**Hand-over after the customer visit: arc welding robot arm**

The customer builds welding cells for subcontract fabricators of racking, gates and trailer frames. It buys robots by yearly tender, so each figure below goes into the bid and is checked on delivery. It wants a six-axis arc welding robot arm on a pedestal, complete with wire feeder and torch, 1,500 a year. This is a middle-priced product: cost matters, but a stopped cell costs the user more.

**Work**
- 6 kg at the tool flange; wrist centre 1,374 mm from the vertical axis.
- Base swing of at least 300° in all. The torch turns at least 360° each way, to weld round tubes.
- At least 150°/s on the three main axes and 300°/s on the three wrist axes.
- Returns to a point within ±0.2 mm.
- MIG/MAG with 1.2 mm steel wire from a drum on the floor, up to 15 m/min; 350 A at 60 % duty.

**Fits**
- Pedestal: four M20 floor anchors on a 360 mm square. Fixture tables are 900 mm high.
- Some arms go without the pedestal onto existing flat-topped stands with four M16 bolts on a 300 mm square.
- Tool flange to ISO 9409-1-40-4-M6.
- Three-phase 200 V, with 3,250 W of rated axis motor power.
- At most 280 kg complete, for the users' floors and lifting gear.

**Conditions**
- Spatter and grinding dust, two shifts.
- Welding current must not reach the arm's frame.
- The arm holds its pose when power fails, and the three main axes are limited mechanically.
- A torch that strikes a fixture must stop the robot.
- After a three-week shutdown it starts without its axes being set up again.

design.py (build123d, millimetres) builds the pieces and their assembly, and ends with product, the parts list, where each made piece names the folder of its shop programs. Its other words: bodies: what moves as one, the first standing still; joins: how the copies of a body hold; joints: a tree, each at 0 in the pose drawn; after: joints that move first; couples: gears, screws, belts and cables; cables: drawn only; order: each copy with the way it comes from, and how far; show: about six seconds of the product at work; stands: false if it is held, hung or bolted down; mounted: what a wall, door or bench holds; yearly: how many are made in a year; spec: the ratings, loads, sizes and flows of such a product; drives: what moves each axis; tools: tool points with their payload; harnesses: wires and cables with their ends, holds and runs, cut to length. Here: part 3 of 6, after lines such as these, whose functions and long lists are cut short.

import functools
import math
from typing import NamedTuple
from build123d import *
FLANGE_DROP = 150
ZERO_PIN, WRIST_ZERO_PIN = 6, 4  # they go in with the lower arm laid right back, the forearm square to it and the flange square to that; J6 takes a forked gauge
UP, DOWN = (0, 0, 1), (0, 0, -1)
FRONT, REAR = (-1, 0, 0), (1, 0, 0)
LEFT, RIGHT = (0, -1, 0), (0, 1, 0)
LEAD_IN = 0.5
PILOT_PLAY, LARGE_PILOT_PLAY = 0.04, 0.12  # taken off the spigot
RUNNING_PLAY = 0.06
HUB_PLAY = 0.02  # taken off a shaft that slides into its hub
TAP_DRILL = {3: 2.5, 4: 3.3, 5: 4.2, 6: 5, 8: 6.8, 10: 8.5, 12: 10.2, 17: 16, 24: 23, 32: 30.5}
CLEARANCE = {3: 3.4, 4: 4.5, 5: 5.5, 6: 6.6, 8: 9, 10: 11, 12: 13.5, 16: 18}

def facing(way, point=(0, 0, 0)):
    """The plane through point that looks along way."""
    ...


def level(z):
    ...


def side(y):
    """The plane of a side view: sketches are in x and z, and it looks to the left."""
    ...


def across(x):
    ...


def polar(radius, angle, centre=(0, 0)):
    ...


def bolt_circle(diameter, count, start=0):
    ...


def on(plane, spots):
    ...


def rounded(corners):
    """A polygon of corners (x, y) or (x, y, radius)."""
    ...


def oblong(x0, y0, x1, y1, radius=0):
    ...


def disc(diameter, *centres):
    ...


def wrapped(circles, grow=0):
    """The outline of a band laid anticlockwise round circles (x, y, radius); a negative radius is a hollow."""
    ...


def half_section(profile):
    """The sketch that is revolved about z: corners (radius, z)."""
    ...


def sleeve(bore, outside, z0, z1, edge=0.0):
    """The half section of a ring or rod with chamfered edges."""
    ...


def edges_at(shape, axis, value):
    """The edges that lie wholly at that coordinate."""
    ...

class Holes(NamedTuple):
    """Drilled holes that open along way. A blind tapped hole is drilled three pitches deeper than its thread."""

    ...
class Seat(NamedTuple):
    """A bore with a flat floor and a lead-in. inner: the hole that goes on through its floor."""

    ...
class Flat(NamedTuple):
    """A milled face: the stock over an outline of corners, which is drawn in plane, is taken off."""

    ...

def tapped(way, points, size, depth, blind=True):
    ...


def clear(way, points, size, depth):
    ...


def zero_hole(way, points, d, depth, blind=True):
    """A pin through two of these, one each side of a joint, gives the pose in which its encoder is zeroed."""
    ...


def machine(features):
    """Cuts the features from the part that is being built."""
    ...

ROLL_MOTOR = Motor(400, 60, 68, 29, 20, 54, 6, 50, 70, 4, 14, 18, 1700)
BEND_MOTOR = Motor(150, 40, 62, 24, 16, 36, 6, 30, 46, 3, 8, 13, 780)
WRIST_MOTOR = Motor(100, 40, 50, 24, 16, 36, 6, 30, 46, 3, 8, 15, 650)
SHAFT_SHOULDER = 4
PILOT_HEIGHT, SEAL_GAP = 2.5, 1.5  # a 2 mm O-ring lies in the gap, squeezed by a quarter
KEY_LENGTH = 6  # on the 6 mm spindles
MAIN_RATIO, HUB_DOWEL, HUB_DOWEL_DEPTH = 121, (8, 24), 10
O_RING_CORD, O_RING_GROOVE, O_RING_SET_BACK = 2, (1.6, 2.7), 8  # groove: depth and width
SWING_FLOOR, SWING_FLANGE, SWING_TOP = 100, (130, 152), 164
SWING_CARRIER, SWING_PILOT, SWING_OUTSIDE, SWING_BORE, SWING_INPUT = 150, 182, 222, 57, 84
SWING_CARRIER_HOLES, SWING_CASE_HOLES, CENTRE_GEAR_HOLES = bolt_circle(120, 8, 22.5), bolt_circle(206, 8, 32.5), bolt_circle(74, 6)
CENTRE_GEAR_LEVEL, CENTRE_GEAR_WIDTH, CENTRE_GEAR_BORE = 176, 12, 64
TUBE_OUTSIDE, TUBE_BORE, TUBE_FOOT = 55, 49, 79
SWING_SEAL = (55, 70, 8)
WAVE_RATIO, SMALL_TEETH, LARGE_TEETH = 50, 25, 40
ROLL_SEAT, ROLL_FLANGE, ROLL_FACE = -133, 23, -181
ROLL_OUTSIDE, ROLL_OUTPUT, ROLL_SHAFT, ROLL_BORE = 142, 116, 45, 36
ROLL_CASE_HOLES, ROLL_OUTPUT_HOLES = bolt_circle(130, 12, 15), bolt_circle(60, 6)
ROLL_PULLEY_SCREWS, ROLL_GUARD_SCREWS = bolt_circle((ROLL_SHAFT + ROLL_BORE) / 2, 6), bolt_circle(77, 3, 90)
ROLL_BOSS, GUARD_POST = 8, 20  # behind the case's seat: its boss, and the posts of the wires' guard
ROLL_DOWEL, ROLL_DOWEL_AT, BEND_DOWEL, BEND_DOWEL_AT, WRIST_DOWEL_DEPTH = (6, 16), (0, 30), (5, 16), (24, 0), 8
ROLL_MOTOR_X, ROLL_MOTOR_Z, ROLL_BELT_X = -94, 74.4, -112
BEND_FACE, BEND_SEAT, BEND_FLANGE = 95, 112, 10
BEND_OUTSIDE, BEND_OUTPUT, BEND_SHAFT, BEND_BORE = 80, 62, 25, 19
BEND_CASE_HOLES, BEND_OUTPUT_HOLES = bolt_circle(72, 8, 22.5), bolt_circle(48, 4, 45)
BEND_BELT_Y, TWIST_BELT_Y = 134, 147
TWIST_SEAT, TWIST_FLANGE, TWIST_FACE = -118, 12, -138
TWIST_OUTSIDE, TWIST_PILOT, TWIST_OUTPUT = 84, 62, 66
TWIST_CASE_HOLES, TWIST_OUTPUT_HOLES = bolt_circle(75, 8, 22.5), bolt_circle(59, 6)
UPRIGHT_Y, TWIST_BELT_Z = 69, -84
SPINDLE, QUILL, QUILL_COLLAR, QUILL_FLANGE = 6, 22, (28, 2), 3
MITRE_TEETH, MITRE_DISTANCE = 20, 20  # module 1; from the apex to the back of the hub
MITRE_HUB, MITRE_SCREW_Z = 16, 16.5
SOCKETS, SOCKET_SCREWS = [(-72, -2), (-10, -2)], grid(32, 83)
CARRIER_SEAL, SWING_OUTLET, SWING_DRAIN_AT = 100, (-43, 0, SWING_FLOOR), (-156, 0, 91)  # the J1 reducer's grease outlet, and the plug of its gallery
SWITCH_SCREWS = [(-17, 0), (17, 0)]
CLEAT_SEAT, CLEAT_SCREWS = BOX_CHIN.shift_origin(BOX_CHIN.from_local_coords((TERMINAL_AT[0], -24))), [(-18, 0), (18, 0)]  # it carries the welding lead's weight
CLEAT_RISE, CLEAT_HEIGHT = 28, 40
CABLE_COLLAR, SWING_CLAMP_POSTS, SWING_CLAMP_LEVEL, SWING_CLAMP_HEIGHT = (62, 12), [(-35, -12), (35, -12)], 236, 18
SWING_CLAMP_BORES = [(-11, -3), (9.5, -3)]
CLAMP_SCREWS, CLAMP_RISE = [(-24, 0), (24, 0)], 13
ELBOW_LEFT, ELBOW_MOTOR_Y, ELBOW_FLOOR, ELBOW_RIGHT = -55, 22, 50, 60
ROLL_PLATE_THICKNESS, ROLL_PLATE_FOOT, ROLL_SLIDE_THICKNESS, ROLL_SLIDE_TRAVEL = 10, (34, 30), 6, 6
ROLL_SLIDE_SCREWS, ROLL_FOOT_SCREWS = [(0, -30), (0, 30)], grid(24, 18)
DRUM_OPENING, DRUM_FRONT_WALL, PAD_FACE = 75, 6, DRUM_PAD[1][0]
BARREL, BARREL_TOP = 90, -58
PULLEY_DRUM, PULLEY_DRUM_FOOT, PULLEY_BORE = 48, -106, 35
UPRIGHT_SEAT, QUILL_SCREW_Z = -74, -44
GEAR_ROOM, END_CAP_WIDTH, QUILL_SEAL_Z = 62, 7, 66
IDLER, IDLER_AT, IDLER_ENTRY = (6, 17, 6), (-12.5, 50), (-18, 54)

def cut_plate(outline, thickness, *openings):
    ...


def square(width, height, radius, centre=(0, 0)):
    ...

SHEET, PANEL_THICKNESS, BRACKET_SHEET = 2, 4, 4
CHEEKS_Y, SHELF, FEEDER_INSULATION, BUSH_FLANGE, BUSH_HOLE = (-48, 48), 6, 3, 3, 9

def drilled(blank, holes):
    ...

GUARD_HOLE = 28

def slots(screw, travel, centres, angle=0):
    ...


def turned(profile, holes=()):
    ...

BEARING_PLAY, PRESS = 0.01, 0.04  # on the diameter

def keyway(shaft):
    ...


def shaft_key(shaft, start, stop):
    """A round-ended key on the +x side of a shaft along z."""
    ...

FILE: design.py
class Pulley(NamedTuple):
    """An HTD pulley with a flange at z = 0. On the short J4 belt the two flanges lie on opposite sides; the wrist's pulleys each get a second one."""

    pitch: int
    teeth: int
    bore: float
    width: float
    boss: tuple = (0, 0)  # diameter and length: it reaches from the flange to the shaft's shoulder
    recess: tuple = (0, 0)  # diameter and depth, at the open end
    seat: tuple = (0, 0)  # the same, at the flange
    screws: tuple = ()  # they take the place of a key

    @property
    def radius(self):
        return self.pitch * self.teeth / math.pi / 2 - {3: 0.38, 5: 0.57}[self.pitch]

    @property
    def outline(self):
        """The circles that the toothed outline runs over: tip, groove, tip."""
        groove, depth, tip, mouth = HTD_GROOVES[self.pitch]
        half = math.degrees(math.asin(mouth / (self.radius - tip)))
        form = [(self.radius - tip, -half, tip), (self.radius - depth + groove, 0, -groove), (self.radius - tip, half, tip)]
        return [(*polar(distance, 360 * k / self.teeth + angle), radius) for k in range(self.teeth) for distance, angle, radius in form]

    @property
    def ends(self):
        return -self.boss[1], self.width

    @property
    def profile(self):
        bore, rim, (start, stop) = self.bore / 2, self.radius, self.ends

        def mouth(d, depth, z, inward):
            radius = max(d / 2, bore)
            return [(radius + 0.3, z), (radius, z + 0.3 * inward), *[(radius, z + depth * inward), (bore, z + depth * inward)] * bool(depth)]

        behind = [(self.boss[0] / 2, start), (self.boss[0] / 2, 0)] * bool(start)
        body = [(rim + 2, 0), (rim + 2, PULLEY_FLANGE), (rim + 0.1, PULLEY_FLANGE), (rim + 0.1, stop)]
        return [*mouth(*self.seat, start, 1)[::-1], *behind, *body, *mouth(*self.recess, stop, -1)]

    @property
    def holes(self):
        floor = self.width - self.recess[1]
        return [clear(UP, on(level(floor), self.screws), 3, floor - self.seat[1])] * bool(self.screws)

    @property
    def middle(self):
        return (self.width + PULLEY_FLANGE) / 2


PULLEY_FLANGE = 1.6
HTD_GROOVES = {3: (0.95, 1.28, 0.28, 1.27), 5: (1.65, 2.2, 0.45, 2.12)}  # radius, depth, tip radius, and the tip's centre from the groove's middle
ROLL_MOTOR_PULLEY = Pulley(5, SMALL_TEETH, ROLL_MOTOR.shaft, 12, boss=(24, 7.2), recess=(21, 4.5))
ROLL_PULLEY = Pulley(5, LARGE_TEETH, ROLL_BORE - 1, 12, recess=(48, 3), seat=(ROLL_SHAFT, 6), screws=tuple(ROLL_PULLEY_SCREWS))
BEND_MOTOR_PULLEY, BEND_PULLEY = Pulley(3, SMALL_TEETH, BEND_MOTOR.shaft, 9, boss=(14, 0.7)), Pulley(3, LARGE_TEETH, BEND_SHAFT, 9)
WRIST_MOTOR_PULLEY, SPINDLE_PULLEY = Pulley(3, SMALL_TEETH, WRIST_MOTOR.shaft, 9, boss=(14, 2.7)), Pulley(3, SMALL_TEETH, SPINDLE, 9, boss=(8, 1.2))


def toothed(pulley):
    with BuildSketch(level(PULLEY_FLANGE)) as grooves:
        Circle(pulley.radius + 1)
        add(wrapped(pulley.outline), mode=Mode.SUBTRACT)
    with BuildPart() as part:
        revolve(half_section(pulley.profile))
        extrude(grooves.sketch, pulley.width, UP, mode=Mode.SUBTRACT)
        if pulley.screws:
            machine(pulley.holes)
        else:
            extrude(keyway(pulley.bore), 2 * pulley.width, both=True, mode=Mode.SUBTRACT)
    return part.part


def make_roll_motor_pulley():
    return toothed(ROLL_MOTOR_PULLEY)


def make_roll_pulley():
    return toothed(ROLL_PULLEY)


def make_wrist_motor_pulley():
    return toothed(WRIST_MOTOR_PULLEY)


def make_bend_motor_pulley():
    return toothed(BEND_MOTOR_PULLEY)


def make_bend_pulley():
    return toothed(BEND_PULLEY)


def make_spindle_pulley():
    return toothed(SPINDLE_PULLEY)


def second_flange(pulley, bore, thickness):
    """It clamps the pulley against its shoulder, and leans away from the belt."""
    rim = pulley.radius + 2
    return [(bore / 2, 0), (pulley.radius, 0), (rim, 0.3), (rim, thickness), (bore / 2, thickness)]


END_FLANGE, RING_NUT, RING_NUT_THREAD = 2, 3, 24
MOTOR_PULLEY_FLANGE, SPINDLE_FLANGE = second_flange(WRIST_MOTOR_PULLEY, 3.2, END_FLANGE), second_flange(SPINDLE_PULLEY, SPINDLE + 0.1, END_FLANGE)
BEND_PULLEY_NUT = second_flange(BEND_PULLEY, TAP_DRILL[RING_NUT_THREAD], RING_NUT)
BEND_PULLEY_NUT_HOLES = [tapped(UP, [(0, 0, RING_NUT)], RING_NUT_THREAD, RING_NUT, blind=False), Holes(UP, on(level(RING_NUT), bolt_circle(32, 2)), 3, RING_NUT)]  # for a pin wrench


def make_motor_pulley_flange():
    return turned(MOTOR_PULLEY_FLANGE)


def make_spindle_flange():
    return turned(SPINDLE_FLANGE)


def make_bend_pulley_nut():
    return turned(BEND_PULLEY_NUT, BEND_PULLEY_NUT_HOLES)


# The two spindles of the J6 drive, each on two 696 bearings in a quill. z runs from the mitre gears' apex.
# The inner rings are pressed on; the outer rings slide into short seats, and a wave washer behind the far one preloads both.
BEARING_696, WAVE_WASHER = (SPINDLE, 15, 5), (11.5, 14.8, 1)
QUILL_NOSE, NEAR_BEARING, QUILL_BORE, QUILL_TAIL = MITRE_DISTANCE + 0.5, MITRE_DISTANCE + 1, 11, 18
SPINDLE_SEAL, SPINDLE_SEAL_Z = (8, 12, 3), NEAR_BEARING + BEARING_696[2] + 1
SPINDLE_PITCH, SPINDLE_THREAD = 0.75, (9.5, 4.2)  # from the tip, beyond the middle of the belt
CROSS_PULLEY_AT, UPRIGHT_PULLEY_AT = TWIST_BELT_Y - UPRIGHT_Y, -TWIST_BELT_Z
CROSS_END, UPRIGHT_END = CROSS_PULLEY_AT - 6, UPRIGHT_PULLEY_AT - 6
MITRE_KEY_AT = 15


def bearing_places(end):
    return NEAR_BEARING, end - 0.5 - BEARING_696[2]


def quill_profile(collar, flange, end):
    """flange: its diameter and thickness, from z = collar on."""
    bore, seat, rim, (near, far) = (BEARING_696[1] + BEARING_PLAY) / 2, (QUILL - HUB_PLAY) / 2, flange[0] / 2, bearing_places(end)
    near, far = near + BEARING_696[2], far - WAVE_WASHER[2]
    outside = [(seat - LEAD_IN, QUILL_NOSE), (seat, QUILL_NOSE + LEAD_IN), (seat, collar), (rim, collar), (rim, collar + flange[1]), (QUILL_TAIL / 2, collar + flange[1]), (QUILL_TAIL / 2, end)]
    floor = SPINDLE_SEAL_Z + SPINDLE_SEAL[2]
    seal = [(QUILL_BORE / 2, floor), (SPINDLE_SEAL[1] / 2, floor), (SPINDLE_SEAL[1] / 2, near + 0.5), (SPINDLE_SEAL[1] / 2 + 0.3, near)]
    return [*outside, (bore + 0.3, end), (bore, end - 0.3), (bore, far), (QUILL_BORE / 2, far), *seal, (bore, near), (bore, QUILL_NOSE + 0.3), (bore + 0.3, QUILL_NOSE)]


def spindle_profile(end, pulley):
    journal, stub, (near, far) = SPINDLE / 2, (SPINDLE - HUB_PLAY) / 2, bearing_places(end)
    middle = [(journal, near), (journal, near + BEARING_696[2]), (4, near + BEARING_696[2]), (4, far - 0.8), (3.7, far), (journal, far), (journal, far + BEARING_696[2])]
    tip = pulley + SPINDLE_THREAD[0]
    return [(0, 8), (stub - 0.4, 8), (stub, 8.4), (stub, near - 0.5), *middle, (stub, end), (stub, tip - LEAD_IN), (stub - LEAD_IN, tip), (0, tip)]


def spindle_keys(pulley):
    return MITRE_KEY_AT, pulley - 1


CROSS_QUILL = quill_profile(BEND_FACE - QUILL_FLANGE - UPRIGHT_Y, (BEND_OUTPUT - PILOT_PLAY, QUILL_FLANGE), CROSS_END)  # the J5 output's four screws clamp its flange
CROSS_QUILL_HOLES = [clear(UP, on(level(BEND_FACE - UPRIGHT_Y), [*BEND_OUTPUT_HOLES, BEND_DOWEL_AT]), 5, QUILL_FLANGE)]
UPRIGHT_QUILL = quill_profile(-UPRIGHT_SEAT, QUILL_COLLAR, UPRIGHT_END)
QUILL_GROOVE = sleeve(QUILL - 2 * O_RING_GROOVE[0], QUILL + 2, QUILL_SEAL_Z - O_RING_GROOVE[1] / 2, QUILL_SEAL_Z + O_RING_GROOVE[1] / 2)


def make_cross_quill():
    return turned(CROSS_QUILL, CROSS_QUILL_HOLES)


def make_upright_quill():
    with BuildPart() as part:
        revolve(half_section(UPRIGHT_QUILL))
        revolve(half_section(QUILL_GROOVE), mode=Mode.SUBTRACT)
    return part.part


def spindle(end, pulley):
    with BuildPart() as part:
        revolve(half_section(spindle_profile(end, pulley)))
        for z in spindle_keys(pulley):
            add(shaft_key(SPINDLE, z - KEY_LENGTH / 2, z + KEY_LENGTH / 2), mode=Mode.SUBTRACT)
    return part.part


def make_cross_spindle():
    return spindle(CROSS_END, CROSS_PULLEY_AT)


def make_upright_spindle():
    return spindle(UPRIGHT_END, UPRIGHT_PULLEY_AT)


IDLER_SEAT, IDLER_JOURNAL = TWIST_BELT_Z - IDLER[2] / 2 - PULLEY_DRUM_FOOT, IDLER[0] - HUB_PLAY
IDLER_POST = [(0, 0), (4.25, 0), (4.25, IDLER_SEAT), (IDLER_JOURNAL / 2, IDLER_SEAT), (IDLER_JOURNAL / 2, IDLER_SEAT + IDLER[2]), (IDLER_JOURNAL / 2 - LEAD_IN, IDLER_SEAT + IDLER[2] + LEAD_IN), (0, IDLER_SEAT + IDLER[2] + LEAD_IN)]
IDLER_POST_TAP = [tapped(DOWN, [(0, 0, 0)], 4, 10)]


def make_idler_post():
    return turned(IDLER_POST, IDLER_POST_TAP)


# Tool flange to ISO 9409-1-40-4-M6. Its tool face is at z = 0 and looks along -z.
FLANGE_THICKNESS, FLANGE_BOSS, FLANGE_OUTSIDE = FLANGE_DROP + TWIST_FACE, 6, 74
FLANGE_SINK = (6.5, 3)  # the heads of its own screws lie flush, so that a tool has the whole pilot
FLANGE_SCREW_SEAT = FLANGE_BOSS + FLANGE_SINK[1]
TOOL_SCREWS, TOOL_DOWEL = bolt_circle(40, 4, 45), (-20, 0)
TOOL_FLANGE = [(9, 6), (12.5, 6), (12.5, 0.5), (13, 0), (24.5, 0), (25, 0.5), (25, FLANGE_BOSS), (FLANGE_OUTSIDE / 2 - 0.5, FLANGE_BOSS), (FLANGE_OUTSIDE / 2, FLANGE_BOSS + 0.5),
               (FLANGE_OUTSIDE / 2, FLANGE_THICKNESS + 2), (TWIST_OUTPUT / 2 + 0.4, FLANGE_THICKNESS + 2), (TWIST_OUTPUT / 2, FLANGE_THICKNESS + 1.6), (TWIST_OUTPUT / 2, FLANGE_THICKNESS), (9, FLANGE_THICKNESS)]
TOOL_FLANGE_HOLES = [
    tapped(DOWN, on(level(0), TOOL_SCREWS), 6, FLANGE_THICKNESS, blind=False),
    Holes(DOWN, [(*TOOL_DOWEL, 0)], 6, 6, "ream", True),
    *[Seat(DOWN, spot, *FLANGE_SINK, lead=0) for spot in on(level(FLANGE_BOSS), TWIST_OUTPUT_HOLES)],
    clear(DOWN, on(level(FLANGE_SCREW_SEAT), TWIST_OUTPUT_HOLES), 3, FLANGE_THICKNESS - FLANGE_SCREW_SEAT),
    zero_hole(LEFT, [(0, -FLANGE_OUTSIDE / 2, (FLANGE_BOSS + FLANGE_THICKNESS) / 2)], WRIST_ZERO_PIN, 6)._replace(spare=0),
]


def make_tool_flange():
    return turned(TOOL_FLANGE, TOOL_FLANGE_HOLES)


# A stepped ring under the barrel keeps spatter off the J6 reducer's seal. It lies under the heads of the reducer's screws; z runs down from the reducer's seat.
RING_WEB, RING_SKIRT, RING_HEIGHT = 2, (81.4, 85), 28
WRIST_RING = [
    (TWIST_OUTSIDE / 2 + 0.1, 0.5), (BARREL / 2 - 1, 0.5), (BARREL / 2, 1.5), (BARREL / 2, 11.5), (RING_SKIRT[1] / 2, 14), (RING_SKIRT[1] / 2, RING_HEIGHT - LEAD_IN), (RING_SKIRT[1] / 2 - LEAD_IN, RING_HEIGHT),
    (RING_SKIRT[0] / 2, RING_HEIGHT), (RING_SKIRT[0] / 2, TWIST_FLANGE + RING_WEB), (TWIST_OUTPUT / 2 + 0.5, TWIST_FLANGE + RING_WEB), (TWIST_OUTPUT / 2 + 0.5, TWIST_FLANGE), (TWIST_OUTSIDE / 2 + 0.1, TWIST_FLANGE),
]
WRIST_RING_HOLES = [
    clear(UP, on(level(TWIST_FLANGE + RING_WEB), TWIST_CASE_HOLES), 3, RING_WEB),
    clear(RIGHT, [(0, RING_SKIRT[1] / 2, TWIST_SEAT + FLANGE_DROP - (FLANGE_BOSS + FLANGE_THICKNESS) / 2)], WRIST_ZERO_PIN, 2),  # for J6's zeroing gauge
]


def make_wrist_ring():
    return turned(WRIST_RING, WRIST_RING_HOLES)


# The J4 motor's plate, an angle. The motor is at the origin, and the foot lies toward +x.
ROLL_PLATE_HALF = ROLL_MOTOR.frame / 2

ROLL_PLATE_CUTS = [
    Flat(UP, level(ROLL_PLATE_THICKNESS), oblong(-45, -45, ELBOW_FLOOR - 2, 45, 11), 1),
    Seat(UP, (0, 0, ROLL_PLATE_THICKNESS), ROLL_MOTOR.pilot, ROLL_PLATE_THICKNESS, inner=ROLL_MOTOR.pilot),
    tapped(UP, on(level(ROLL_PLATE_THICKNESS), ROLL_MOTOR.holes), 4, ROLL_PLATE_THICKNESS, blind=False),
    Flat(LEFT, side(0), oblong(ROLL_PLATE_HALF + 4, -15, 80, 50, 11), ROLL_PLATE_HALF),
    Flat(REAR, across(ELBOW_RIGHT), oblong(-45, -15, 45, 50, 11), 1),
    tapped(REAR, [(ELBOW_RIGHT, ROLL_PLATE_FOOT[1] / 2 + v, ROLL_PLATE_FOOT[0] / 2 + u) for u, v in ROLL_FOOT_SCREWS], 5, 12),
]


def roll_plate_blank():
    wall, back, top = ROLL_PLATE_THICKNESS + 1, ELBOW_RIGHT + 1, ROLL_PLATE_FOOT[0]
    with BuildPart() as part:
        extrude(side(0) * rounded([(-ROLL_PLATE_HALF, 0), (back, 0), (back, top), (back - wall, top), (back - wall, wall), (-ROLL_PLATE_HALF, wall)]), ROLL_PLATE_HALF, both=True)
    return part.part


def make_roll_motor_plate():
    return drilled(roll_plate_blank(), ROLL_PLATE_CUTS)


def make_roll_slide():
    return cut_plate(square(39, 82, 5), ROLL_SLIDE_THICKNESS, disc(CLEARANCE[5], *ROLL_FOOT_SCREWS), slots(6, ROLL_SLIDE_TRAVEL, ROLL_SLIDE_SCREWS, 90))


# ---------------------------------------------------------------- cable clamps: each is two halves that screws draw shut on the laid bundles
CLAMP_BORES_AT, CLAMP_HALF, CLAMP_LENGTH = (-11, 9.5), 30, 30
BUNDLE, WELDING_LEAD, SUPPLY_LEAD = 15, 18.5, 15  # bores of the clamps and glands; glands and cleat are split too, but drawn whole
CLAMP_HOLES = [clear(UP, on(level(CLAMP_RISE), CLAMP_SCREWS), 6, CLAMP_RISE)]
SWING_CLAMP_SPLIT = SWING_CLAMP_BORES[0][1]
SWING_CLAMP_BAR, SWING_CAP_BAR = (-42, SWING_CLAMP_SPLIT - 18, 42, SWING_CLAMP_SPLIT), (-28, SWING_CLAMP_SPLIT, 26.5, SWING_CLAMP_SPLIT + 12)
SWING_CAP_SCREWS = [(x, SWING_CLAMP_HEIGHT / 2) for x in (-23.5, 22.5)]
SWING_CLAMP_SEATS = [Seat(UP, (*spot, SWING_CLAMP_HEIGHT), d, SWING_CLAMP_HEIGHT, inner=d, lead=0) for spot, d in zip(SWING_CLAMP_BORES, (BUNDLE + 1, WELDING_LEAD))]
SWING_CLAMP_CUTS = [*SWING_CLAMP_SEATS, clear(UP, on(level(SWING_CLAMP_HEIGHT), SWING_CLAMP_POSTS), 6, SWING_CLAMP_HEIGHT), tapped(RIGHT, on(side(SWING_CLAMP_SPLIT), SWING_CAP_SCREWS), 3, 10)]
SWING_CAP_CUTS = [*SWING_CLAMP_SEATS, clear(RIGHT, on(side(SWING_CAP_BAR[3]), SWING_CAP_SCREWS), 3, SWING_CAP_BAR[3] - SWING_CLAMP_SPLIT)]


def clamp_section():
    with BuildSketch() as sketch:
        add(rounded(oblong(-CLAMP_HALF, 0, CLAMP_HALF, CLAMP_RISE, 1)))
        for bore, x in zip((BUNDLE, WELDING_LEAD), CLAMP_BORES_AT):
            add(disc(bore, (x, CLAMP_RISE)), mode=Mode.SUBTRACT)
    return sketch.sketch


def make_harness_clamp():
    with BuildPart() as part:
        extrude(side(0) * clamp_section(), CLAMP_LENGTH / 2, both=True)
        machine(CLAMP_HOLES)
    return part.part


def clamp_bar(outline):
    return cut_plate(rounded(oblong(*outline)), SWING_CLAMP_HEIGHT)


def make_swing_clamp():
    return drilled(clamp_bar(SWING_CLAMP_BAR), SWING_CLAMP_CUTS)


def make_swing_clamp_cap():
    return drilled(clamp_bar(SWING_CAP_BAR), SWING_CAP_CUTS)


# ---------------------------------------------------------------- torch
TORCH_X = -185  # its cable passes outside the forearm's cover as J6 turns
# The torch is live. A phenolic disc, four shoulder bushes and a ceramic dowel keep its bracket off the earthed arm.
INSULATION = 8
INSULATING_FLANGE = [(0, -8), (5.5, -8), (5.98, -7.5), (5.98, 0), (24.5, 0), (25, 0.5), (25, INSULATION - 0.5), (24.5, INSULATION), (12.48, INSULATION), (12.48, INSULATION + 4), (12, INSULATION + 4.5), (0, INSULATION + 4.5)]
INSULATING_FLANGE_HOLES = [clear(UP, on(level(INSULATION), TOOL_SCREWS), 6, INSULATION), Holes(UP, [(*TOOL_DOWEL, INSULATION)], 6, INSULATION, "ream")]
BRACKET_FRONT, BRACKET_LEGS, BRACKET_WALL, BRACKET_WIDTH = TORCH_X + 45, (165, 120), 15, 50
BRACKET = [(BRACKET_FRONT + x, -z) for x, z in ((0, 0), (BRACKET_LEGS[0], 0), (BRACKET_LEGS[0], BRACKET_WALL), (BRACKET_WALL, BRACKET_WALL), (BRACKET_WALL, BRACKET_LEGS[1]), (0, BRACKET_LEGS[1]))]
HOLDER_TOP, HOLDER_HEIGHT, HOLDER_BORE, HOLDER_SCREWS = -58, 60, 50, (-80, -108)  # z from the tool flange
HOLDER_RADIUS, SENSOR_KEY = 31, (4, 8)  # a dowel in the holder's wall keys the torch body
SENSOR_KEY_AT = (0, HOLDER_RADIUS, HOLDER_HEIGHT - 8)
PINCH_SCREWS, PINCH_EARS, SLIT = [(-35, 15), (-35, 45)], 22, 4
BRACKET_CUTS = [
    Holes(UP, on(level(0), TOOL_SCREWS), BUSH_HOLE, BRACKET_WALL),
    Holes(UP, [(0, 0, 0)], 12, BRACKET_WALL, "ream"),
    Holes(UP, [(*TOOL_DOWEL, 0)], 6, 6.5, "ream", True, spare=0),
    clear(FRONT, [(BRACKET_FRONT, 0, z + INSULATION) for z in HOLDER_SCREWS], 6, BRACKET_WALL),
]
HOLDER_CUTS = [
    Seat(UP, (0, 0, HOLDER_HEIGHT), HOLDER_BORE, HOLDER_HEIGHT, inner=HOLDER_BORE),
    tapped(REAR, [(BRACKET_FRONT - TORCH_X, 0, z - HOLDER_TOP + HOLDER_HEIGHT) for z in HOLDER_SCREWS], 6, 13),
    clear(LEFT, on(side(-PINCH_EARS / 2), PINCH_SCREWS), 5, (PINCH_EARS - SLIT) / 2),
    tapped(RIGHT, on(side(PINCH_EARS / 2), PINCH_SCREWS), 5, (PINCH_EARS - SLIT) / 2, blind=False),
    Holes(RIGHT, [SENSOR_KEY_AT], SENSOR_KEY[0], HOLDER_RADIUS - HOLDER_BORE / 2, "ream"),
]
BLOCK = (48, 40, 25)
BLOCK_HOLES = [clear(UP, [(x, 0, BLOCK[2]) for x in (-14, 14)], 6, BLOCK[2])]


def make_insulating_flange():
    return turned(INSULATING_FLANGE, INSULATING_FLANGE_HOLES)


def make_torch_bracket():
    with BuildPart() as part:
        extrude(side(BRACKET_WIDTH / 2) * rounded(BRACKET), BRACKET_WIDTH)
        machine(BRACKET_CUTS)
    return part.part


def holder_section(bore):
    with BuildSketch() as sketch:
        Circle(HOLDER_RADIUS)
        add(rounded(oblong(0, -22, BRACKET_FRONT - TORCH_X, 22, 2)))
        add(rounded(oblong(-42, -PINCH_EARS / 2, 0, PINCH_EARS / 2, 2)))
        Circle(bore / 2, mode=Mode.SUBTRACT)
    return sketch.sketch


def make_torch_holder():
    with BuildPart() as part:
        extrude(holder_section(HOLDER_BORE - 2), HOLDER_HEIGHT)
        extrude(rounded(oblong(-50, -SLIT / 2, 0, SLIT / 2)), HOLDER_HEIGHT, mode=Mode.SUBTRACT)
        machine(HOLDER_CUTS)
    return part.part


def make_backing_block():
    return drilled(cut_plate(square(*BLOCK[:2], 0), BLOCK[2]), BLOCK_HOLES)


SENSOR_TOP, SENSOR_FOOT, NECK_TOP = -22, -164, -183  # z from the tool flange
NECK, NECK_WALL, NECK_RUNS, NECK_RADIUS, NECK_ANGLE = 16, 3, (53, 52), 80, 35
NECK_BEND_END = polar(NECK_RADIUS, 180 + NECK_ANGLE, (NECK_RADIUS, -NECK_RUNS[0]))
NECK_END = polar(NECK_RUNS[1], NECK_ANGLE - 90, NECK_BEND_END)
NECK_JACKET = 19
# The neck's spigot: the union nut draws its cone home, which carries the current; an O-ring seals the gas, and a pin clocks the bend.
NECK_STUB = [(4.6, -12), (4.96, -11.6), (4.96, 0)]  # brazed into the tube
NECK_COLLAR, NECK_LAND, NECK_NOSE, NECK_THREAD = 22, 16, 14, 26
NECK_MOUTH, NECK_CONE, NECK_KEY_Z, NECK_SEAL_Z, NECK_NOSE_END = 5, (3.6, 12), 16, 26.5, 31
NECK_SEAL, NECK_GROOVE, NECK_KEY = 1.5, (1.2, 2.1), (3, 6)  # cord; the groove's depth and width; the pin
NECK_SPIGOT = [
    (3, -12), *NECK_STUB, (NECK_COLLAR / 2, 0), (NECK_COLLAR / 2, NECK_CONE[0]), ((NECK_LAND - PILOT_PLAY) / 2, NECK_CONE[1]), ((NECK_LAND - PILOT_PLAY) / 2, 19.5),
    ((NECK_NOSE - PILOT_PLAY) / 2, 20.5), ((NECK_NOSE - PILOT_PLAY) / 2, NECK_NOSE_END - LEAD_IN), (NECK_NOSE / 2 - LEAD_IN, NECK_NOSE_END), (3, NECK_NOSE_END),
]
NECK_SEAL_GROOVE = sleeve(NECK_NOSE - 2 * NECK_GROOVE[0], NECK_LAND, NECK_SEAL_Z - NECK_GROOVE[1] / 2, NECK_SEAL_Z + NECK_GROOVE[1] / 2)
NECK_KEY_HOLE = Holes(FRONT, [(-NECK_LAND / 2, 0, NECK_KEY_Z)], NECK_KEY[0], 3.6, "ream", True, spare=0)
TIP_SEAT, TIP_THREAD = 30, 7
TIP_HOLDER = [(2.25, -12), *NECK_STUB, (7, 0), (7, 14), (4.5, 17), (4.5, TIP_SEAT), (2.25, TIP_SEAT)]  # M14x1 outside
TIP_HOLDER_HOLES = [Holes(REAR, [(4.5, 0, 19)], 2, 9), tapped(UP, [(0, 0, TIP_SEAT)], 6, TIP_THREAD + 2)]  # gas ports, and the M6 of a contact tip
NOZZLE_SEAT, INSULATOR_END = 15, 32
NOZZLE = [(8, NOZZLE_SEAT), (10, NOZZLE_SEAT), (10, 42), (8, 60), (6.5, 60), (6.5, 52), (8, 40)]
NOZZLE_THREAD = [tapped(DOWN, [(0, 0, NOZZLE_SEAT)], 17, 18, blind=False)]


def swan_neck(bore, outside, start=0, beyond=0):
    with BuildPart() as part:
        with BuildLine(Plane.XZ):
            Line((0, start), (0, -NECK_RUNS[0]))
            TangentArc((0, -NECK_RUNS[0]), NECK_BEND_END, tangent=(0, -1))
            Line(NECK_BEND_END, polar(beyond, NECK_ANGLE - 90, NECK_END))
        with BuildSketch(level(start)):
            Circle(outside / 2)
            Circle(bore / 2, mode=Mode.SUBTRACT)
        sweep()
    return part.part


def make_torch_neck():
    return swan_neck(NECK - 2 * NECK_WALL, NECK)


def make_neck_spigot():
    with BuildPart() as part:
        revolve(half_section(NECK_SPIGOT))
        revolve(half_section(NECK_SEAL_GROOVE), mode=Mode.SUBTRACT)
        machine([NECK_KEY_HOLE])
    return part.part


def make_tip_holder():
    return turned(TIP_HOLDER, TIP_HOLDER_HOLES)


def make_gas_nozzle():
    return turned(NOZZLE, NOZZLE_THREAD)


# ---------------------------------------------------------------- bought: servo motors
def motor_section(motor):
    with BuildSketch() as sketch:
        RectangleRounded(motor.frame, motor.frame, motor.frame / 10)
        with PolarLocations(motor.circle / 2 + 20 - 1.1 * motor.screw, 4, 45):
            Circle(20, mode=Mode.SUBTRACT)
    return sketch.sketch


def socket_places(motor):
    """The mouths of the power and the encoder socket. Both stand on the +x side, and look toward the flange."""
    out, apart = (motor.frame / 2 + 9, 13) if motor.frame > 60 else (motor.frame / 2 + 4.5, 6.5)
    return (out, -apart, -motor.stator - 4), (out, apart, -motor.stator - motor.brake - 2)


def socket_block(motor, place, length):
    half = place[0] - motor.frame / 2
    return level(place[2]) * rounded(oblong(motor.frame / 3, place[1] - half - 2, place[0] + half, place[1] + half + 2, 2)), -length


def make_stator(motor):
    bore, room = motor.shaft / 2 + 2, 0.27 * motor.frame
    with BuildPart() as part:
        extrude(motor_section(motor), -motor.stator)
        extrude(square(motor.frame, motor.frame, motor.frame / 12), -motor.flange)
        revolve(half_section(sleeve(0, motor.pilot - PILOT_PLAY, -1, PILOT_HEIGHT, LEAD_IN)))
        back = 6 - motor.stator
        revolve(half_section([(0, 5), (bore, 5), (bore, -motor.flange), (room, -motor.flange), (room, back), (bore, back), (bore, back - 7), (0, back - 7)]), mode=Mode.SUBTRACT)
        machine([clear(UP, on(level(0), motor.holes), motor.screw, motor.flange)])
    return part.part


def make_rotor(motor):
    shaft, journal, magnets = (motor.shaft - HUB_PLAY) / 2, motor.shaft / 2 + 2 - RUNNING_PLAY / 2, 0.27 * motor.frame - 0.5
    front, back, tail = -motor.flange - 0.1, 6.1 - motor.stator, -motor.stator - motor.brake - 6
    with BuildPart() as part:
        revolve(half_section([(0, motor.reach), (shaft - LEAD_IN, motor.reach), (shaft, motor.reach - LEAD_IN), (shaft, SHAFT_SHOULDER), (journal, SHAFT_SHOULDER), (journal, front), (magnets, front), (magnets, back), (journal, back), (journal, tail), (0, tail)]))
        add(shaft_key(motor.shaft, *motor.key))
        machine([tapped(UP, [(0, 0, motor.reach)], *motor.end_screw)])
    return part.part


def make_brake(motor):
    with BuildPart() as part:
        extrude(level(-motor.stator) * motor_section(motor), -motor.brake)
        extrude(*socket_block(motor, socket_places(motor)[0], 18))
        extrude(level(-motor.stator) * disc(motor.shaft + 4), -motor.brake, mode=Mode.SUBTRACT)
    return part.part


def make_encoder(motor):
    start = -motor.stator - motor.brake
    end, bore = start - motor.encoder, motor.shaft / 2 + 3
    with BuildPart() as part:
        revolve(half_section([(bore, start), (motor.cap / 2, start), (motor.cap / 2 - 1.5, end, motor.cap / 14), (0, end), (0, start - 8), (bore, start - 8)]))
        extrude(*socket_block(motor, socket_places(motor)[1], motor.encoder - 4))
        if motor.frame == 80:  # the die-cast cap's ribs and its screw
            extrude(level(start - 2) * disc(4, *(polar(motor.cap / 2 - 0.8, angle) for angle in range(48, 330, 24))), 10 - motor.encoder)
            extrude(level(end) * disc(7), -1.5)
    return part.part


# ---------------------------------------------------------------- bought: reducers
def spigot(seat):
    """The radius of what is centred in that seat."""
    return (seat - (PILOT_PLAY if seat <= 100 else LARGE_PILOT_PLAY)) / 2


def ring_groove(radius, z):
    depth, width = O_RING_GROOVE
    return [(radius, z - width / 2), (radius - depth, z - width / 2), (radius - depth, z + width / 2), (radius, z + width / 2)]


def make_cycloidal_case(gear):
    bore, pilot, rim, top = gear.output / 2 + RUNNING_PLAY / 2, spigot(gear.pilot), gear.outside / 2, gear.face - 6
    outside = [(pilot - 1, -gear.spigot), (pilot, 1 - gear.spigot), *ring_groove(pilot, -O_RING_SET_BACK), (pilot, 0), (rim, 0), (rim, gear.flange), (pilot, gear.flange), (pilot, top)]
    pin_ring = [(bore, gear.flange), (bore - 4, gear.flange), (bore - 4, 0), (bore, 0)]
    return turned([(bore, -gear.spigot), *outside, (bore, top), *pin_ring], [clear(UP, on(level(gear.flange), gear.case_holes), gear.case_screw, gear.flange)])


def make_cycloidal_output(gear):
    radius, bore, back = spigot(gear.output), INPUT_HUB / 2 + RUNNING_PLAY / 2, 2 - gear.spigot
    waist = [(radius, -0.05), (radius - 4.5, -0.05), (radius - 4.5, gear.flange + 0.05), (radius, gear.flange + 0.05)]
    profile = [(bore, back), (radius, back), *waist, (radius, gear.face - LEAD_IN), (radius - LEAD_IN, gear.face), (12, gear.face), (12, 6.2), (bore, 6.2)]
    return turned(profile, [gear.taps, Holes(UP, [(*gear.dowel, gear.face)], HUB_DOWEL[0], HUB_DOWEL_DEPTH, "ream", True)])


INPUT_HUB = 36


def make_input_gear(motor, motor_face):
    """The reducer's input gear, bored for the motor's shaft."""
    bore, hub, start, floor = motor.shaft / 2, INPUT_HUB / 2, motor_face + 4, motor_face + motor.reach + 1
    with BuildPart() as part:
        revolve(half_section([(bore + LEAD_IN, start), (hub, start), (hub, 6), (9, 6), (9, floor + 26), (11.5, floor + 26), (11.5, floor + INPUT_GRIP), (3.3, floor + INPUT_GRIP), (3.3, floor), (bore, floor), (bore, start + LEAD_IN)]))
        extrude(level(start) * keyway(motor.shaft), floor - start, mode=Mode.SUBTRACT)
    return part.part


INPUT_GRIP = 38
SWING_CARRIER_TAPS = [tapped(DOWN, on(level(SWING_FLOOR), SWING_CARRIER_HOLES), 10, 18)]
SWING_INPUT_TAPS = [tapped(UP, on(level(CENTRE_GEAR_LEVEL), CENTRE_GEAR_HOLES), 4, 10)]
ROLL_TAPS = [tapped(UP, on(level(ROLL_SEAT - ROLL_FACE), ROLL_OUTPUT_HOLES), 6, 12)]
BEND_TAPS = [tapped(DOWN, on(level(BEND_FACE - BEND_SEAT), BEND_OUTPUT_HOLES), 5, 12)]
TWIST_TAPS = [tapped(UP, on(level(TWIST_SEAT - TWIST_FACE), TWIST_OUTPUT_HOLES), 3, 7)]
ROLL_SHAFT_END = ROLL_SEAT - ROLL_BELT_X + ROLL_PULLEY.middle - ROLL_PULLEY.seat[1]
ROLL_SHAFT_TAPS = [tapped(DOWN, on(level(ROLL_SHAFT_END), ROLL_PULLEY_SCREWS), 3, 6)]
ROLL_CASE_TAPS = [tapped(DOWN, on(level(-ROLL_BOSS), ROLL_GUARD_SCREWS), 3, 7)]
BEND_PULLEY_FOOT = BEND_BELT_Y - BEND_SEAT - BEND_PULLEY.middle
BEND_SHAFT_THREAD = (BEND_PULLEY_FOOT + BEND_PULLEY.width - 1, BEND_PULLEY_FOOT + BEND_PULLEY.width + RING_NUT)
MITRE_TAPS = [tapped(RIGHT, [(0, MITRE_HUB / 2, MITRE_SCREW_Z)], 4, (MITRE_HUB - SPINDLE) / 2 + 0.5, blind=False)]


def race(radius, z, play=0.0):
    """The ridge by which a bearing inside a unit holds one part in the next, going up."""
    return [(radius + play, z - 2 - play), (radius + 1.5 + play, z - 2 - play), (radius + 1.5 + play, z + 2 + play), (radius + play, z + 2 + play)]


def housed(radius, z, z0, z1):
    """The bore round a part of that radius which has its race at z, going down from z1 to z0."""
    play = RUNNING_PLAY / 2
    return [(radius + play, z1), *race(radius, z, play)[::-1], (radius + play, z0)]


def make_swing_carrier():
    radius, bore = spigot(SWING_CARRIER), SWING_BORE / 2
    outside = [(radius - LEAD_IN, SWING_FLOOR), (radius, SWING_FLOOR + LEAD_IN), *race(radius, 138), (radius, SWING_TOP - 2)]
    return turned([(bore, SWING_FLOOR), *outside, *housed(SWING_INPUT / 2, 157, 150, SWING_TOP - 2), (bore, 150)], [*SWING_CARRIER_TAPS, Holes(DOWN, [SWING_OUTLET], 6, 51)])


def make_swing_case():
    pilot, rim, foot = spigot(SWING_PILOT), SWING_OUTSIDE / 2, SWING_FLOOR + 7
    low, high = SWING_FLANGE
    outside = [(pilot, foot), (pilot, low), (rim, low), (rim, high), (pilot, high), *ring_groove(pilot, high + O_RING_SET_BACK), (pilot, SWING_TOP - 1), (pilot - 1, SWING_TOP)]
    return turned([*outside, *housed(SWING_CARRIER / 2, 138, foot, SWING_TOP)], [clear(UP, on(level(high), SWING_CASE_HOLES), 8, high - low)])


def make_swing_input():
    radius, pilot, bore, top = SWING_INPUT / 2, spigot(CENTRE_GEAR_BORE), SWING_BORE / 2, CENTRE_GEAR_LEVEL
    return turned([(bore, 151), (radius, 151), *race(radius, 157), (radius, top), (pilot, top), (pilot, top + 5), (bore, top + 5)], SWING_INPUT_TAPS)


def wave_generator(bore, shaft, z0, z1, bearing, collar, key):
    """Its keyed end takes the pulley up to a collar; collar and key each reach from one z to the other."""
    radius = (shaft - HUB_PLAY) / 2
    with BuildPart() as part:
        revolve(half_section([(bore / 2, z0), (radius, z0), *race(radius, bearing), (radius, z1), (bore / 2, z1)]))
        revolve(half_section(sleeve(shaft - 1, shaft + 3, *collar)))
        add(shaft_key(shaft, *key))
    return part.part


def make_roll_case():
    rim = spigot(ROLL_OUTSIDE)
    profile = [(42, -ROLL_BOSS), (42, 0), (rim - LEAD_IN, 0), (rim, LEAD_IN), (rim, ROLL_FLANGE), *housed(ROLL_OUTPUT / 2 - 1, 14, 4, ROLL_FLANGE), *housed(ROLL_SHAFT / 2, -2, -ROLL_BOSS, 4)]
    return turned(profile, [clear(UP, on(level(ROLL_FLANGE), ROLL_CASE_HOLES), 5, ROLL_FLANGE), *ROLL_CASE_TAPS])


def make_roll_output():
    radius, bore, face = spigot(ROLL_OUTPUT), (ROLL_SHAFT + RUNNING_PLAY) / 2, ROLL_SEAT - ROLL_FACE
    inner = ROLL_OUTPUT / 2 - 1
    holes = [*ROLL_TAPS, Holes(UP, [(*ROLL_DOWEL_AT, face)], ROLL_DOWEL[0], WRIST_DOWEL_DEPTH, "ream", True)]
    return turned([(bore, 5), (inner, 5), *race(inner, 14), (inner, ROLL_FLANGE + 1), (radius, ROLL_FLANGE + 1), (radius, face - LEAD_IN), (radius - LEAD_IN, face), (bore, face)], holes)


def make_roll_generator():
    bore, radius, tail = ROLL_BORE / 2, (ROLL_SHAFT - HUB_PLAY) / 2, ROLL_SHAFT_END
    return turned([(bore, tail), (radius - 0.3, tail), (radius, tail + 0.3), *race(radius, -2), (radius, 44), (bore, 44)], ROLL_SHAFT_TAPS)


def make_bend_case():
    rim = spigot(BEND_OUTSIDE)
    profile = [(rim - LEAD_IN, 0), (rim, LEAD_IN), (rim, BEND_FLANGE), (31, BEND_FLANGE), (31, 15.5), *housed(BEND_SHAFT / 2, 12, 8.5, 15.5), *housed(29, 4, 0, 8.5)]
    return turned(profile, [clear(UP, on(level(BEND_FLANGE), BEND_CASE_HOLES), 3, BEND_FLANGE)])


def make_bend_output():
    radius, bore, face = spigot(BEND_OUTPUT), (BEND_SHAFT + RUNNING_PLAY) / 2, BEND_FACE - BEND_SEAT
    holes = [*BEND_TAPS, Holes(DOWN, [(*BEND_DOWEL_AT, face)], BEND_DOWEL[0], WRIST_DOWEL_DEPTH, "ream", True)]
    return turned([(9.5, face), (radius - LEAD_IN, face), (radius, face + LEAD_IN), (radius, -1), (29, -1), *race(29, 4), (29, 8), (bore, 8), (bore, face + 2), (9.5, face + 2)], holes)


def make_bend_generator():
    neck, tip = BEND_SHAFT_THREAD
    with BuildPart() as part:
        add(wave_generator(BEND_BORE, BEND_SHAFT, -14, neck, 12, (15.6, BEND_PULLEY_FOOT), (BEND_PULLEY_FOOT + 0.2, neck - 0.2)))
        revolve(half_section(sleeve(BEND_BORE, RING_NUT_THREAD, neck, tip)))
    return part.part


def make_twist_case():
    pilot, rim = spigot(TWIST_PILOT), TWIST_OUTSIDE / 2
    profile = [(10, -26), (10, -18), (pilot - LEAD_IN, -18), (pilot, LEAD_IN - 18), (pilot, 0), (rim, 0), (rim, TWIST_FLANGE), *housed(TWIST_OUTPUT / 2, 7, 3, TWIST_FLANGE), (22, 3), (22, -12), *housed(SPINDLE / 2, -20, -26, -12)]
    return turned(profile, [clear(UP, on(level(TWIST_FLANGE), TWIST_CASE_HOLES), 3, TWIST_FLANGE)])


def make_twist_output():
    radius, face = spigot(TWIST_OUTPUT), TWIST_SEAT - TWIST_FACE
    return turned([(0, 0), (4, 0), (4, -11), (21, -11), (21, 3.5), (radius, 3.5), *race(radius, 7), (radius, face - LEAD_IN), (radius - LEAD_IN, face), (0, face)], TWIST_TAPS)


def make_twist_generator():
    belt = TWIST_SEAT - TWIST_BELT_Z
    collar = (belt + SPINDLE_PULLEY.middle + SPINDLE_PULLEY.boss[1], -26.2)
    return wave_generator(0, SPINDLE, belt - SPINDLE_THREAD[0], -1, -20, collar, (belt - KEY_LENGTH / 2, belt + KEY_LENGTH / 2))


@functools.cache
def make_mitre_gear():
    """A stock straight bevel gear, 20 teeth of module 1; its apex is at the origin."""
    pitch, toe = MITRE_TEETH / 2, 0.7
    flank = [(-1.5, 0.92), (-0.7, 0.88), (0, 0.72), (0.5, 0.54), (1, 0.3)]  # height over the pitch cone, and half the thickness
    tooth = [*flank, *((height, -half) for height, half in flank[::-1])]
    sections = [Plane((pitch * k, 0, pitch * k), (1, 0, -1), (1, 0, 1)) * rounded([(u * k, v * k) for u, v in tooth]) for k in (toe + 0.02, 0.99)]
    root = (pitch - 1.25 / math.sqrt(2), pitch + 1.25 / math.sqrt(2))
    with BuildPart() as one:
        loft(sections)
    with BuildPart() as part:
        revolve(half_section([(SPINDLE / 2, root[1] * toe), (root[0] * toe, root[1] * toe), root, (MITRE_HUB / 2, 12.5), (MITRE_HUB / 2, MITRE_DISTANCE), (4, MITRE_DISTANCE), (4, NEAR_BEARING), (SPINDLE / 2, NEAR_BEARING)]))
        with PolarLocations(0, MITRE_TEETH):
            add(one.part)
        extrude(keyway(SPINDLE), NEAR_BEARING, mode=Mode.SUBTRACT)
        machine(MITRE_TAPS)
    return part.part


def make_belt(first, second, distance, width, idler=None):
    """A toothed belt, on pulleys at the origin and along +x; an idler runs on its back."""
    # only its back is drawn
    back = 0.36 * first.pitch
    pulleys = [(0, 0, first.radius), (distance, 0, second.radius), *([(*idler, -IDLER[1] / 2 - back)] if idler else [])]
    with BuildPart() as part:
        extrude(wrapped(pulleys, back), width / 2, UP, both=True)
        extrude(wrapped(pulleys, 0.02), width, UP, both=True, mode=Mode.SUBTRACT)
    return part.part


def make_spindle_key():
    return shaft_key(SPINDLE, -KEY_LENGTH / 2, KEY_LENGTH / 2)


# ---------------------------------------------------------------- bought: standard parts and fittings
CAP_HEADS = {3: (5.5, 2.5), 4: (7, 3), 5: (8.5, 4), 6: (10, 5), 8: (13, 6), 10: (16, 8), 12: (18, 10), 16: (24, 14), 20: (30, 17)}  # head, key


def hexagon(across_flats):
    return rounded(bolt_circle(across_flats / math.cos(math.radians(30)), 6))


@functools.cache
def make_cap_screw(d, length):
    head, key = CAP_HEADS[d]
    with BuildPart() as part:
        revolve(half_section([(0, -length), (0.4 * d, -length), (d / 2, 0.1 * d - length), (d / 2, 0), (head / 2, 0), (head / 2, 0.9 * d), (head / 2 - 0.1 * d, d), (0, d)]))
        extrude(level(d) * hexagon(key), -0.55 * d, mode=Mode.SUBTRACT)
    return part.part


@functools.cache
def make_button_screw(d, length):
    with BuildPart() as part:
        revolve(half_section([(0, -length), (0.4 * d, -length), (d / 2, 0.1 * d - length), (d / 2, 0), (0.95 * d, 0), (0.95 * d, 0.15 * d), (0.4 * d, 0.55 * d), (0, 0.55 * d)]))
        extrude(level(0.55 * d) * hexagon(0.62 * d), -0.33 * d, mode=Mode.SUBTRACT)
    return part.part


@functools.cache
def make_set_screw(d, length):
    with BuildPart() as part:
        revolve(half_section(sleeve(0, d, -length, 0, 0.1 * d)))
        extrude(hexagon(d / 2), -0.39 * length, mode=Mode.SUBTRACT)
    return part.part


def make_nut(d, across_flats, height):
    return cut_plate(hexagon(across_flats), height, disc(d))


def make_ring(bore, outside, width):
    """A washer, a bush or a dowel."""
    return turned(sleeve(bore, outside, 0, width, 0.2))


def ball_track(bore, width, play=0.0):
    """Where a ball bearing's rings part; the balls are drawn as a ridge of the inner one"""
    land, crest = bore / 2 + 1.05 + play, bore / 2 + 1.45 + play
    return [(land, 0), (land, width / 2 - 1 - play), (crest, width / 2 - 1 - play), (crest, width / 2 + 1 + play), (land, width / 2 + 1 + play), (land, width)]


def make_inner_ring(bore, _, width):
    return turned([(bore / 2, 0.2), (bore / 2 + 0.2, 0), *ball_track(bore, width), (bore / 2 + 0.2, width), (bore / 2, width - 0.2)])


def make_outer_ring(bore, outside, width):
    return turned([(outside / 2, 0.2), (outside / 2 - 0.2, 0), *ball_track(bore, width, RUNNING_PLAY / 2), (outside / 2 - 0.2, width), (outside / 2, width - 0.2)])


def make_drum_plug():
    """Its dome gives the wrist's wires room to turn out of the J4 tube."""
    radius, height, wall, bead, foot = DRUM_OPENING / 2, 16, 1.5, 0.4, -DRUM_FRONT_WALL - 1.2
    return turned([(0, height), (radius, height, 12), (radius, wall), (radius + 1, wall), (radius + 2, 0), (radius, 0), (radius, -DRUM_FRONT_WALL), (radius + bead, -DRUM_FRONT_WALL), (radius, foot),
                   (radius - wall, foot, 1.2), (radius - wall, height - wall, 12 - wall), (0, height - wall)])


def make_o_ring(seat):
    with BuildPart() as part:
        Torus(seat / 2 - O_RING_GROOVE[0] + O_RING_CORD / 2, O_RING_CORD / 2)
    return part.part


def make_face_seal(outside):
    with BuildPart() as part:
        Torus((outside - O_RING_CORD) / 2, O_RING_CORD / 2)
    return part.part


def make_lip_seal():
    bore, outside, width = SWING_SEAL
    return turned([(bore / 2 - 0.3, width - 2), (bore / 2 + 1.5, 0), (outside / 2, 0), (outside / 2, width), (outside / 2 - 2, width), (outside / 2 - 2, 2), (bore / 2 + 3, 2), (bore / 2 + 2, width - 1), (bore / 2 - 0.3, width - 1)])


def make_spindle_seal():
    bore, outside, width = SPINDLE_SEAL
    lip, rim = bore / 2 - 0.1, outside / 2
    return turned([(lip, 0.3), (lip + 0.5, 0.3), (lip + 1, width - 1), (rim - 0.7, width - 1), (rim - 0.7, 0), (rim, 0), (rim, width), (lip + 0.6, width), (lip, 0.9)])


def make_end_cap():
    rim = GEAR_ROOM / 2 + 0.1
    return turned([(0, 0), (rim, 0), (rim, END_CAP_WIDTH - 1), (rim - 0.5, END_CAP_WIDTH), (rim - 2, END_CAP_WIDTH), (rim - 2, 1.5), (0, 1.5)])


def make_tube_bush():
    """It rounds an end of the cables' way through J1."""
    seat = TUBE_BORE / 2 + 0.02
    return turned([(seat - 2, -10, 1), (seat - LEAD_IN, -10), (seat, -9), (seat, 0), (seat + 3.5, 0), (seat + 3.5, 5, 1), (seat - 2, 5, 4)])


def make_guard_bush():
    seat = GUARD_HOLE / 2
    return turned([(seat - 2, 4.5), (seat - 0.6, 4.5), (seat + 0.4, SHEET), (seat - 0.1, SHEET), (seat - 0.1, 0), (seat + 2.5, 0), (seat + 2.5, -2.5, 1.5), (seat - 2, -2.5, 2.5)])


def make_guard_post():
    with BuildPart() as part:
        extrude(hexagon(5.5), GUARD_POST)
        extrude(disc(3), -6)
        machine([tapped(UP, [(0, 0, GUARD_POST)], 3, 8)])
    return part.part


def make_eye_bolt():
    with BuildPart() as part:
        revolve(half_section([(0, -17), (5, -17), (5, 0), (12.5, 0), (12.5, 4), (7, 9), (0, 9)]))
        with Locations(side(0) * Pos(0, 23)):
            Torus(17.5, 5)
    return part.part


def make_buffer(diameter, height, size):
    return turned([(0, -12), (size / 2, -12), (size / 2, 0), (diameter / 2, 0), (diameter / 2, height, 3), (0, height)])


def make_grease_nipple():
    with BuildPart() as part:
        revolve(half_section([(0, -8), (4, -8), (4, 0), (2.5, 4), (2.2, 7), (3.2, 8.5), (2, 11), (0, 11)]))
        extrude(hexagon(10), 4)
    return part.part


def make_hose_union():
    with BuildPart() as part:
        revolve(half_section([(2, -22), (6, -22), (6, 14), (5, 16), (2, 16)]))
        extrude(hexagon(17), 6)
        extrude(disc(4), 6, mode=Mode.SUBTRACT)
    return part.part


def make_elbow_fitting():
    with BuildPart() as part:
        revolve(half_section([(0, -10), (6, -10), (6, 22, 4), (0, 22)]))
        extrude(hexagon(17), 6)
        extrude(across(0) * disc(10, (0, 14)), 16)
        extrude(level(-10) * disc(5), 27, mode=Mode.SUBTRACT)
        extrude(across(0) * disc(4, (0, 14)), 16, mode=Mode.SUBTRACT)
    return part.part


def make_lead_cleat():
    with BuildPart() as part:
        extrude(side(9) * rounded([(-25, 0), (25, 0), (25, CLEAT_HEIGHT, 2), (-25, CLEAT_HEIGHT, 2)]), 18)
        extrude(side(9) * disc(SUPPLY_LEAD, (0, CLEAT_RISE)), 18, mode=Mode.SUBTRACT)
        extrude(disc(CLEARANCE[6], *CLEAT_SCREWS), CLEAT_HEIGHT, mode=Mode.SUBTRACT)
    return part.part


def make_gland(bore, size=32):
    with BuildPart() as part:
        revolve(half_section([(0, -8), (size / 2, -8), (size / 2, 6), (size / 2 + 1.5, 6), (size / 2 + 1.5, 18, 4), (0, 18)]))
        extrude(hexagon(size + 3), 5)
        extrude(disc(bore), 20, both=True, mode=Mode.SUBTRACT)
    return part.part


def make_limit_switch():
    with BuildPart() as part:
        extrude(square(58, 28, 5), 30)
        fillet(edges_at(part, Axis.Z, 30), 2)
        extrude(across(-29) * disc(10, (0, 22)), -3)
        extrude(level(20) * disc(10, (-33, 0)), 4)  # the plunger's roller; it is pressed only beyond the range, and is drawn fixed
        extrude(slots(5, 4, SWITCH_SCREWS), 30, mode=Mode.SUBTRACT)  # its trip point is set in these
    return part.part


SOCKET_HEIGHT, SOCKET_DEPTH, HOOD_HEIGHT, HOOD_GLAND_AT, HOOD_GLAND = 28, 12, 54, (0, -36.5, 30), 30
# X1 has a male insert and X2 a female one, and their coding pins stand on opposite sides: neither hood goes on the other's socket
CODING_PIN, MOTOR_CODING, SIGNAL_CODING = (4, 10), [(-13.5, -28.5), (-13.5, 28.5)], [(13.5, -28.5), (13.5, 28.5)]


def make_bulkhead_socket(coding):
    with BuildPart() as part:
        extrude(square(43, 93, 4), 4)
        extrude(square(43, 73, 5), SOCKET_HEIGHT)
        extrude(square(33, 62, 3), -SOCKET_DEPTH)
        extrude(disc(CODING_PIN[0], *coding), SOCKET_HEIGHT + CODING_PIN[1])
        extrude(disc(CLEARANCE[4], *SOCKET_SCREWS), 4, mode=Mode.SUBTRACT)
    return part.part


def make_locking_clip():
    with BuildPart() as part:
        extrude(across(-24.5) * wrapped([(20, 14, 6), (49, 12, 3), (24, 34, 5)]), 49, REAR)
        extrude(square(43, 94, 0), 50, mode=Mode.SUBTRACT)
    return part.part

def make_hood(coding):
    with BuildPart() as part:
        extrude(across(-21.5) * rounded([(-36.5, 0), (36.5, 0), (36.5, 24, 6), (22, HOOD_HEIGHT, 6), (-36.5, HOOD_HEIGHT, 6)]), 43)
        fillet(part.edges().filter_by(lambda edge: edge.center().Z > 0.1 and abs(edge.center().X) > 21), 3)
        extrude(across(0) * disc(9, (0, 34)), 22.5, both=True)  # the round bosses on its flanks
        extrude(across(0) * disc(7, (-24, 6)), 24.5, both=True)  # the lower pair of latch pins
        extrude(disc(CODING_PIN[0] + 0.3, *coding), CODING_PIN[1] + 1, mode=Mode.SUBTRACT)
        extrude(facing(RIGHT, HOOD_GLAND_AT) * disc(25), 9, mode=Mode.SUBTRACT)
    return part.part


def make_hood_gland():
    with BuildPart() as part:
        revolve(half_section([(0, -8), (12.5, -8), (12.5, 0), (13, 0), (13, HOOD_GLAND, 5), (0, HOOD_GLAND)]))
        extrude(hexagon(30), 5)
        extrude(level(10) * hexagon(30), 11)
    return part.part


STUD_BOSS, BOOT_COLLAR = 30, 28.5


def make_terminal_boot():
    """It grips the boss under a welding stud, and covers stud, nut and lug."""
    with BuildPart() as room:
        extrude(disc(STUD_BOSS + 1), 22)
        extrude(level(-1) * rounded(oblong(-13.5, -53, 13.5, 0)), 23)
        fillet([edge for edge in edges_at(room, Axis.Z, 22) if edge.center().Y > -52], 5)
    with BuildPart() as part:
        extrude(level(-5) * disc(STUD_BOSS + 5), 29)
        extrude(level(-5) * rounded(oblong(-15.5, -52, 15.5, 0)), 29)
        fillet([edge for edge in edges_at(part, Axis.Z, 24) if edge.center().Y > -51], 7)
        extrude(level(-5) * disc(BOOT_COLLAR), 5, mode=Mode.SUBTRACT)
        add(room.part, mode=Mode.SUBTRACT)
    return part.part
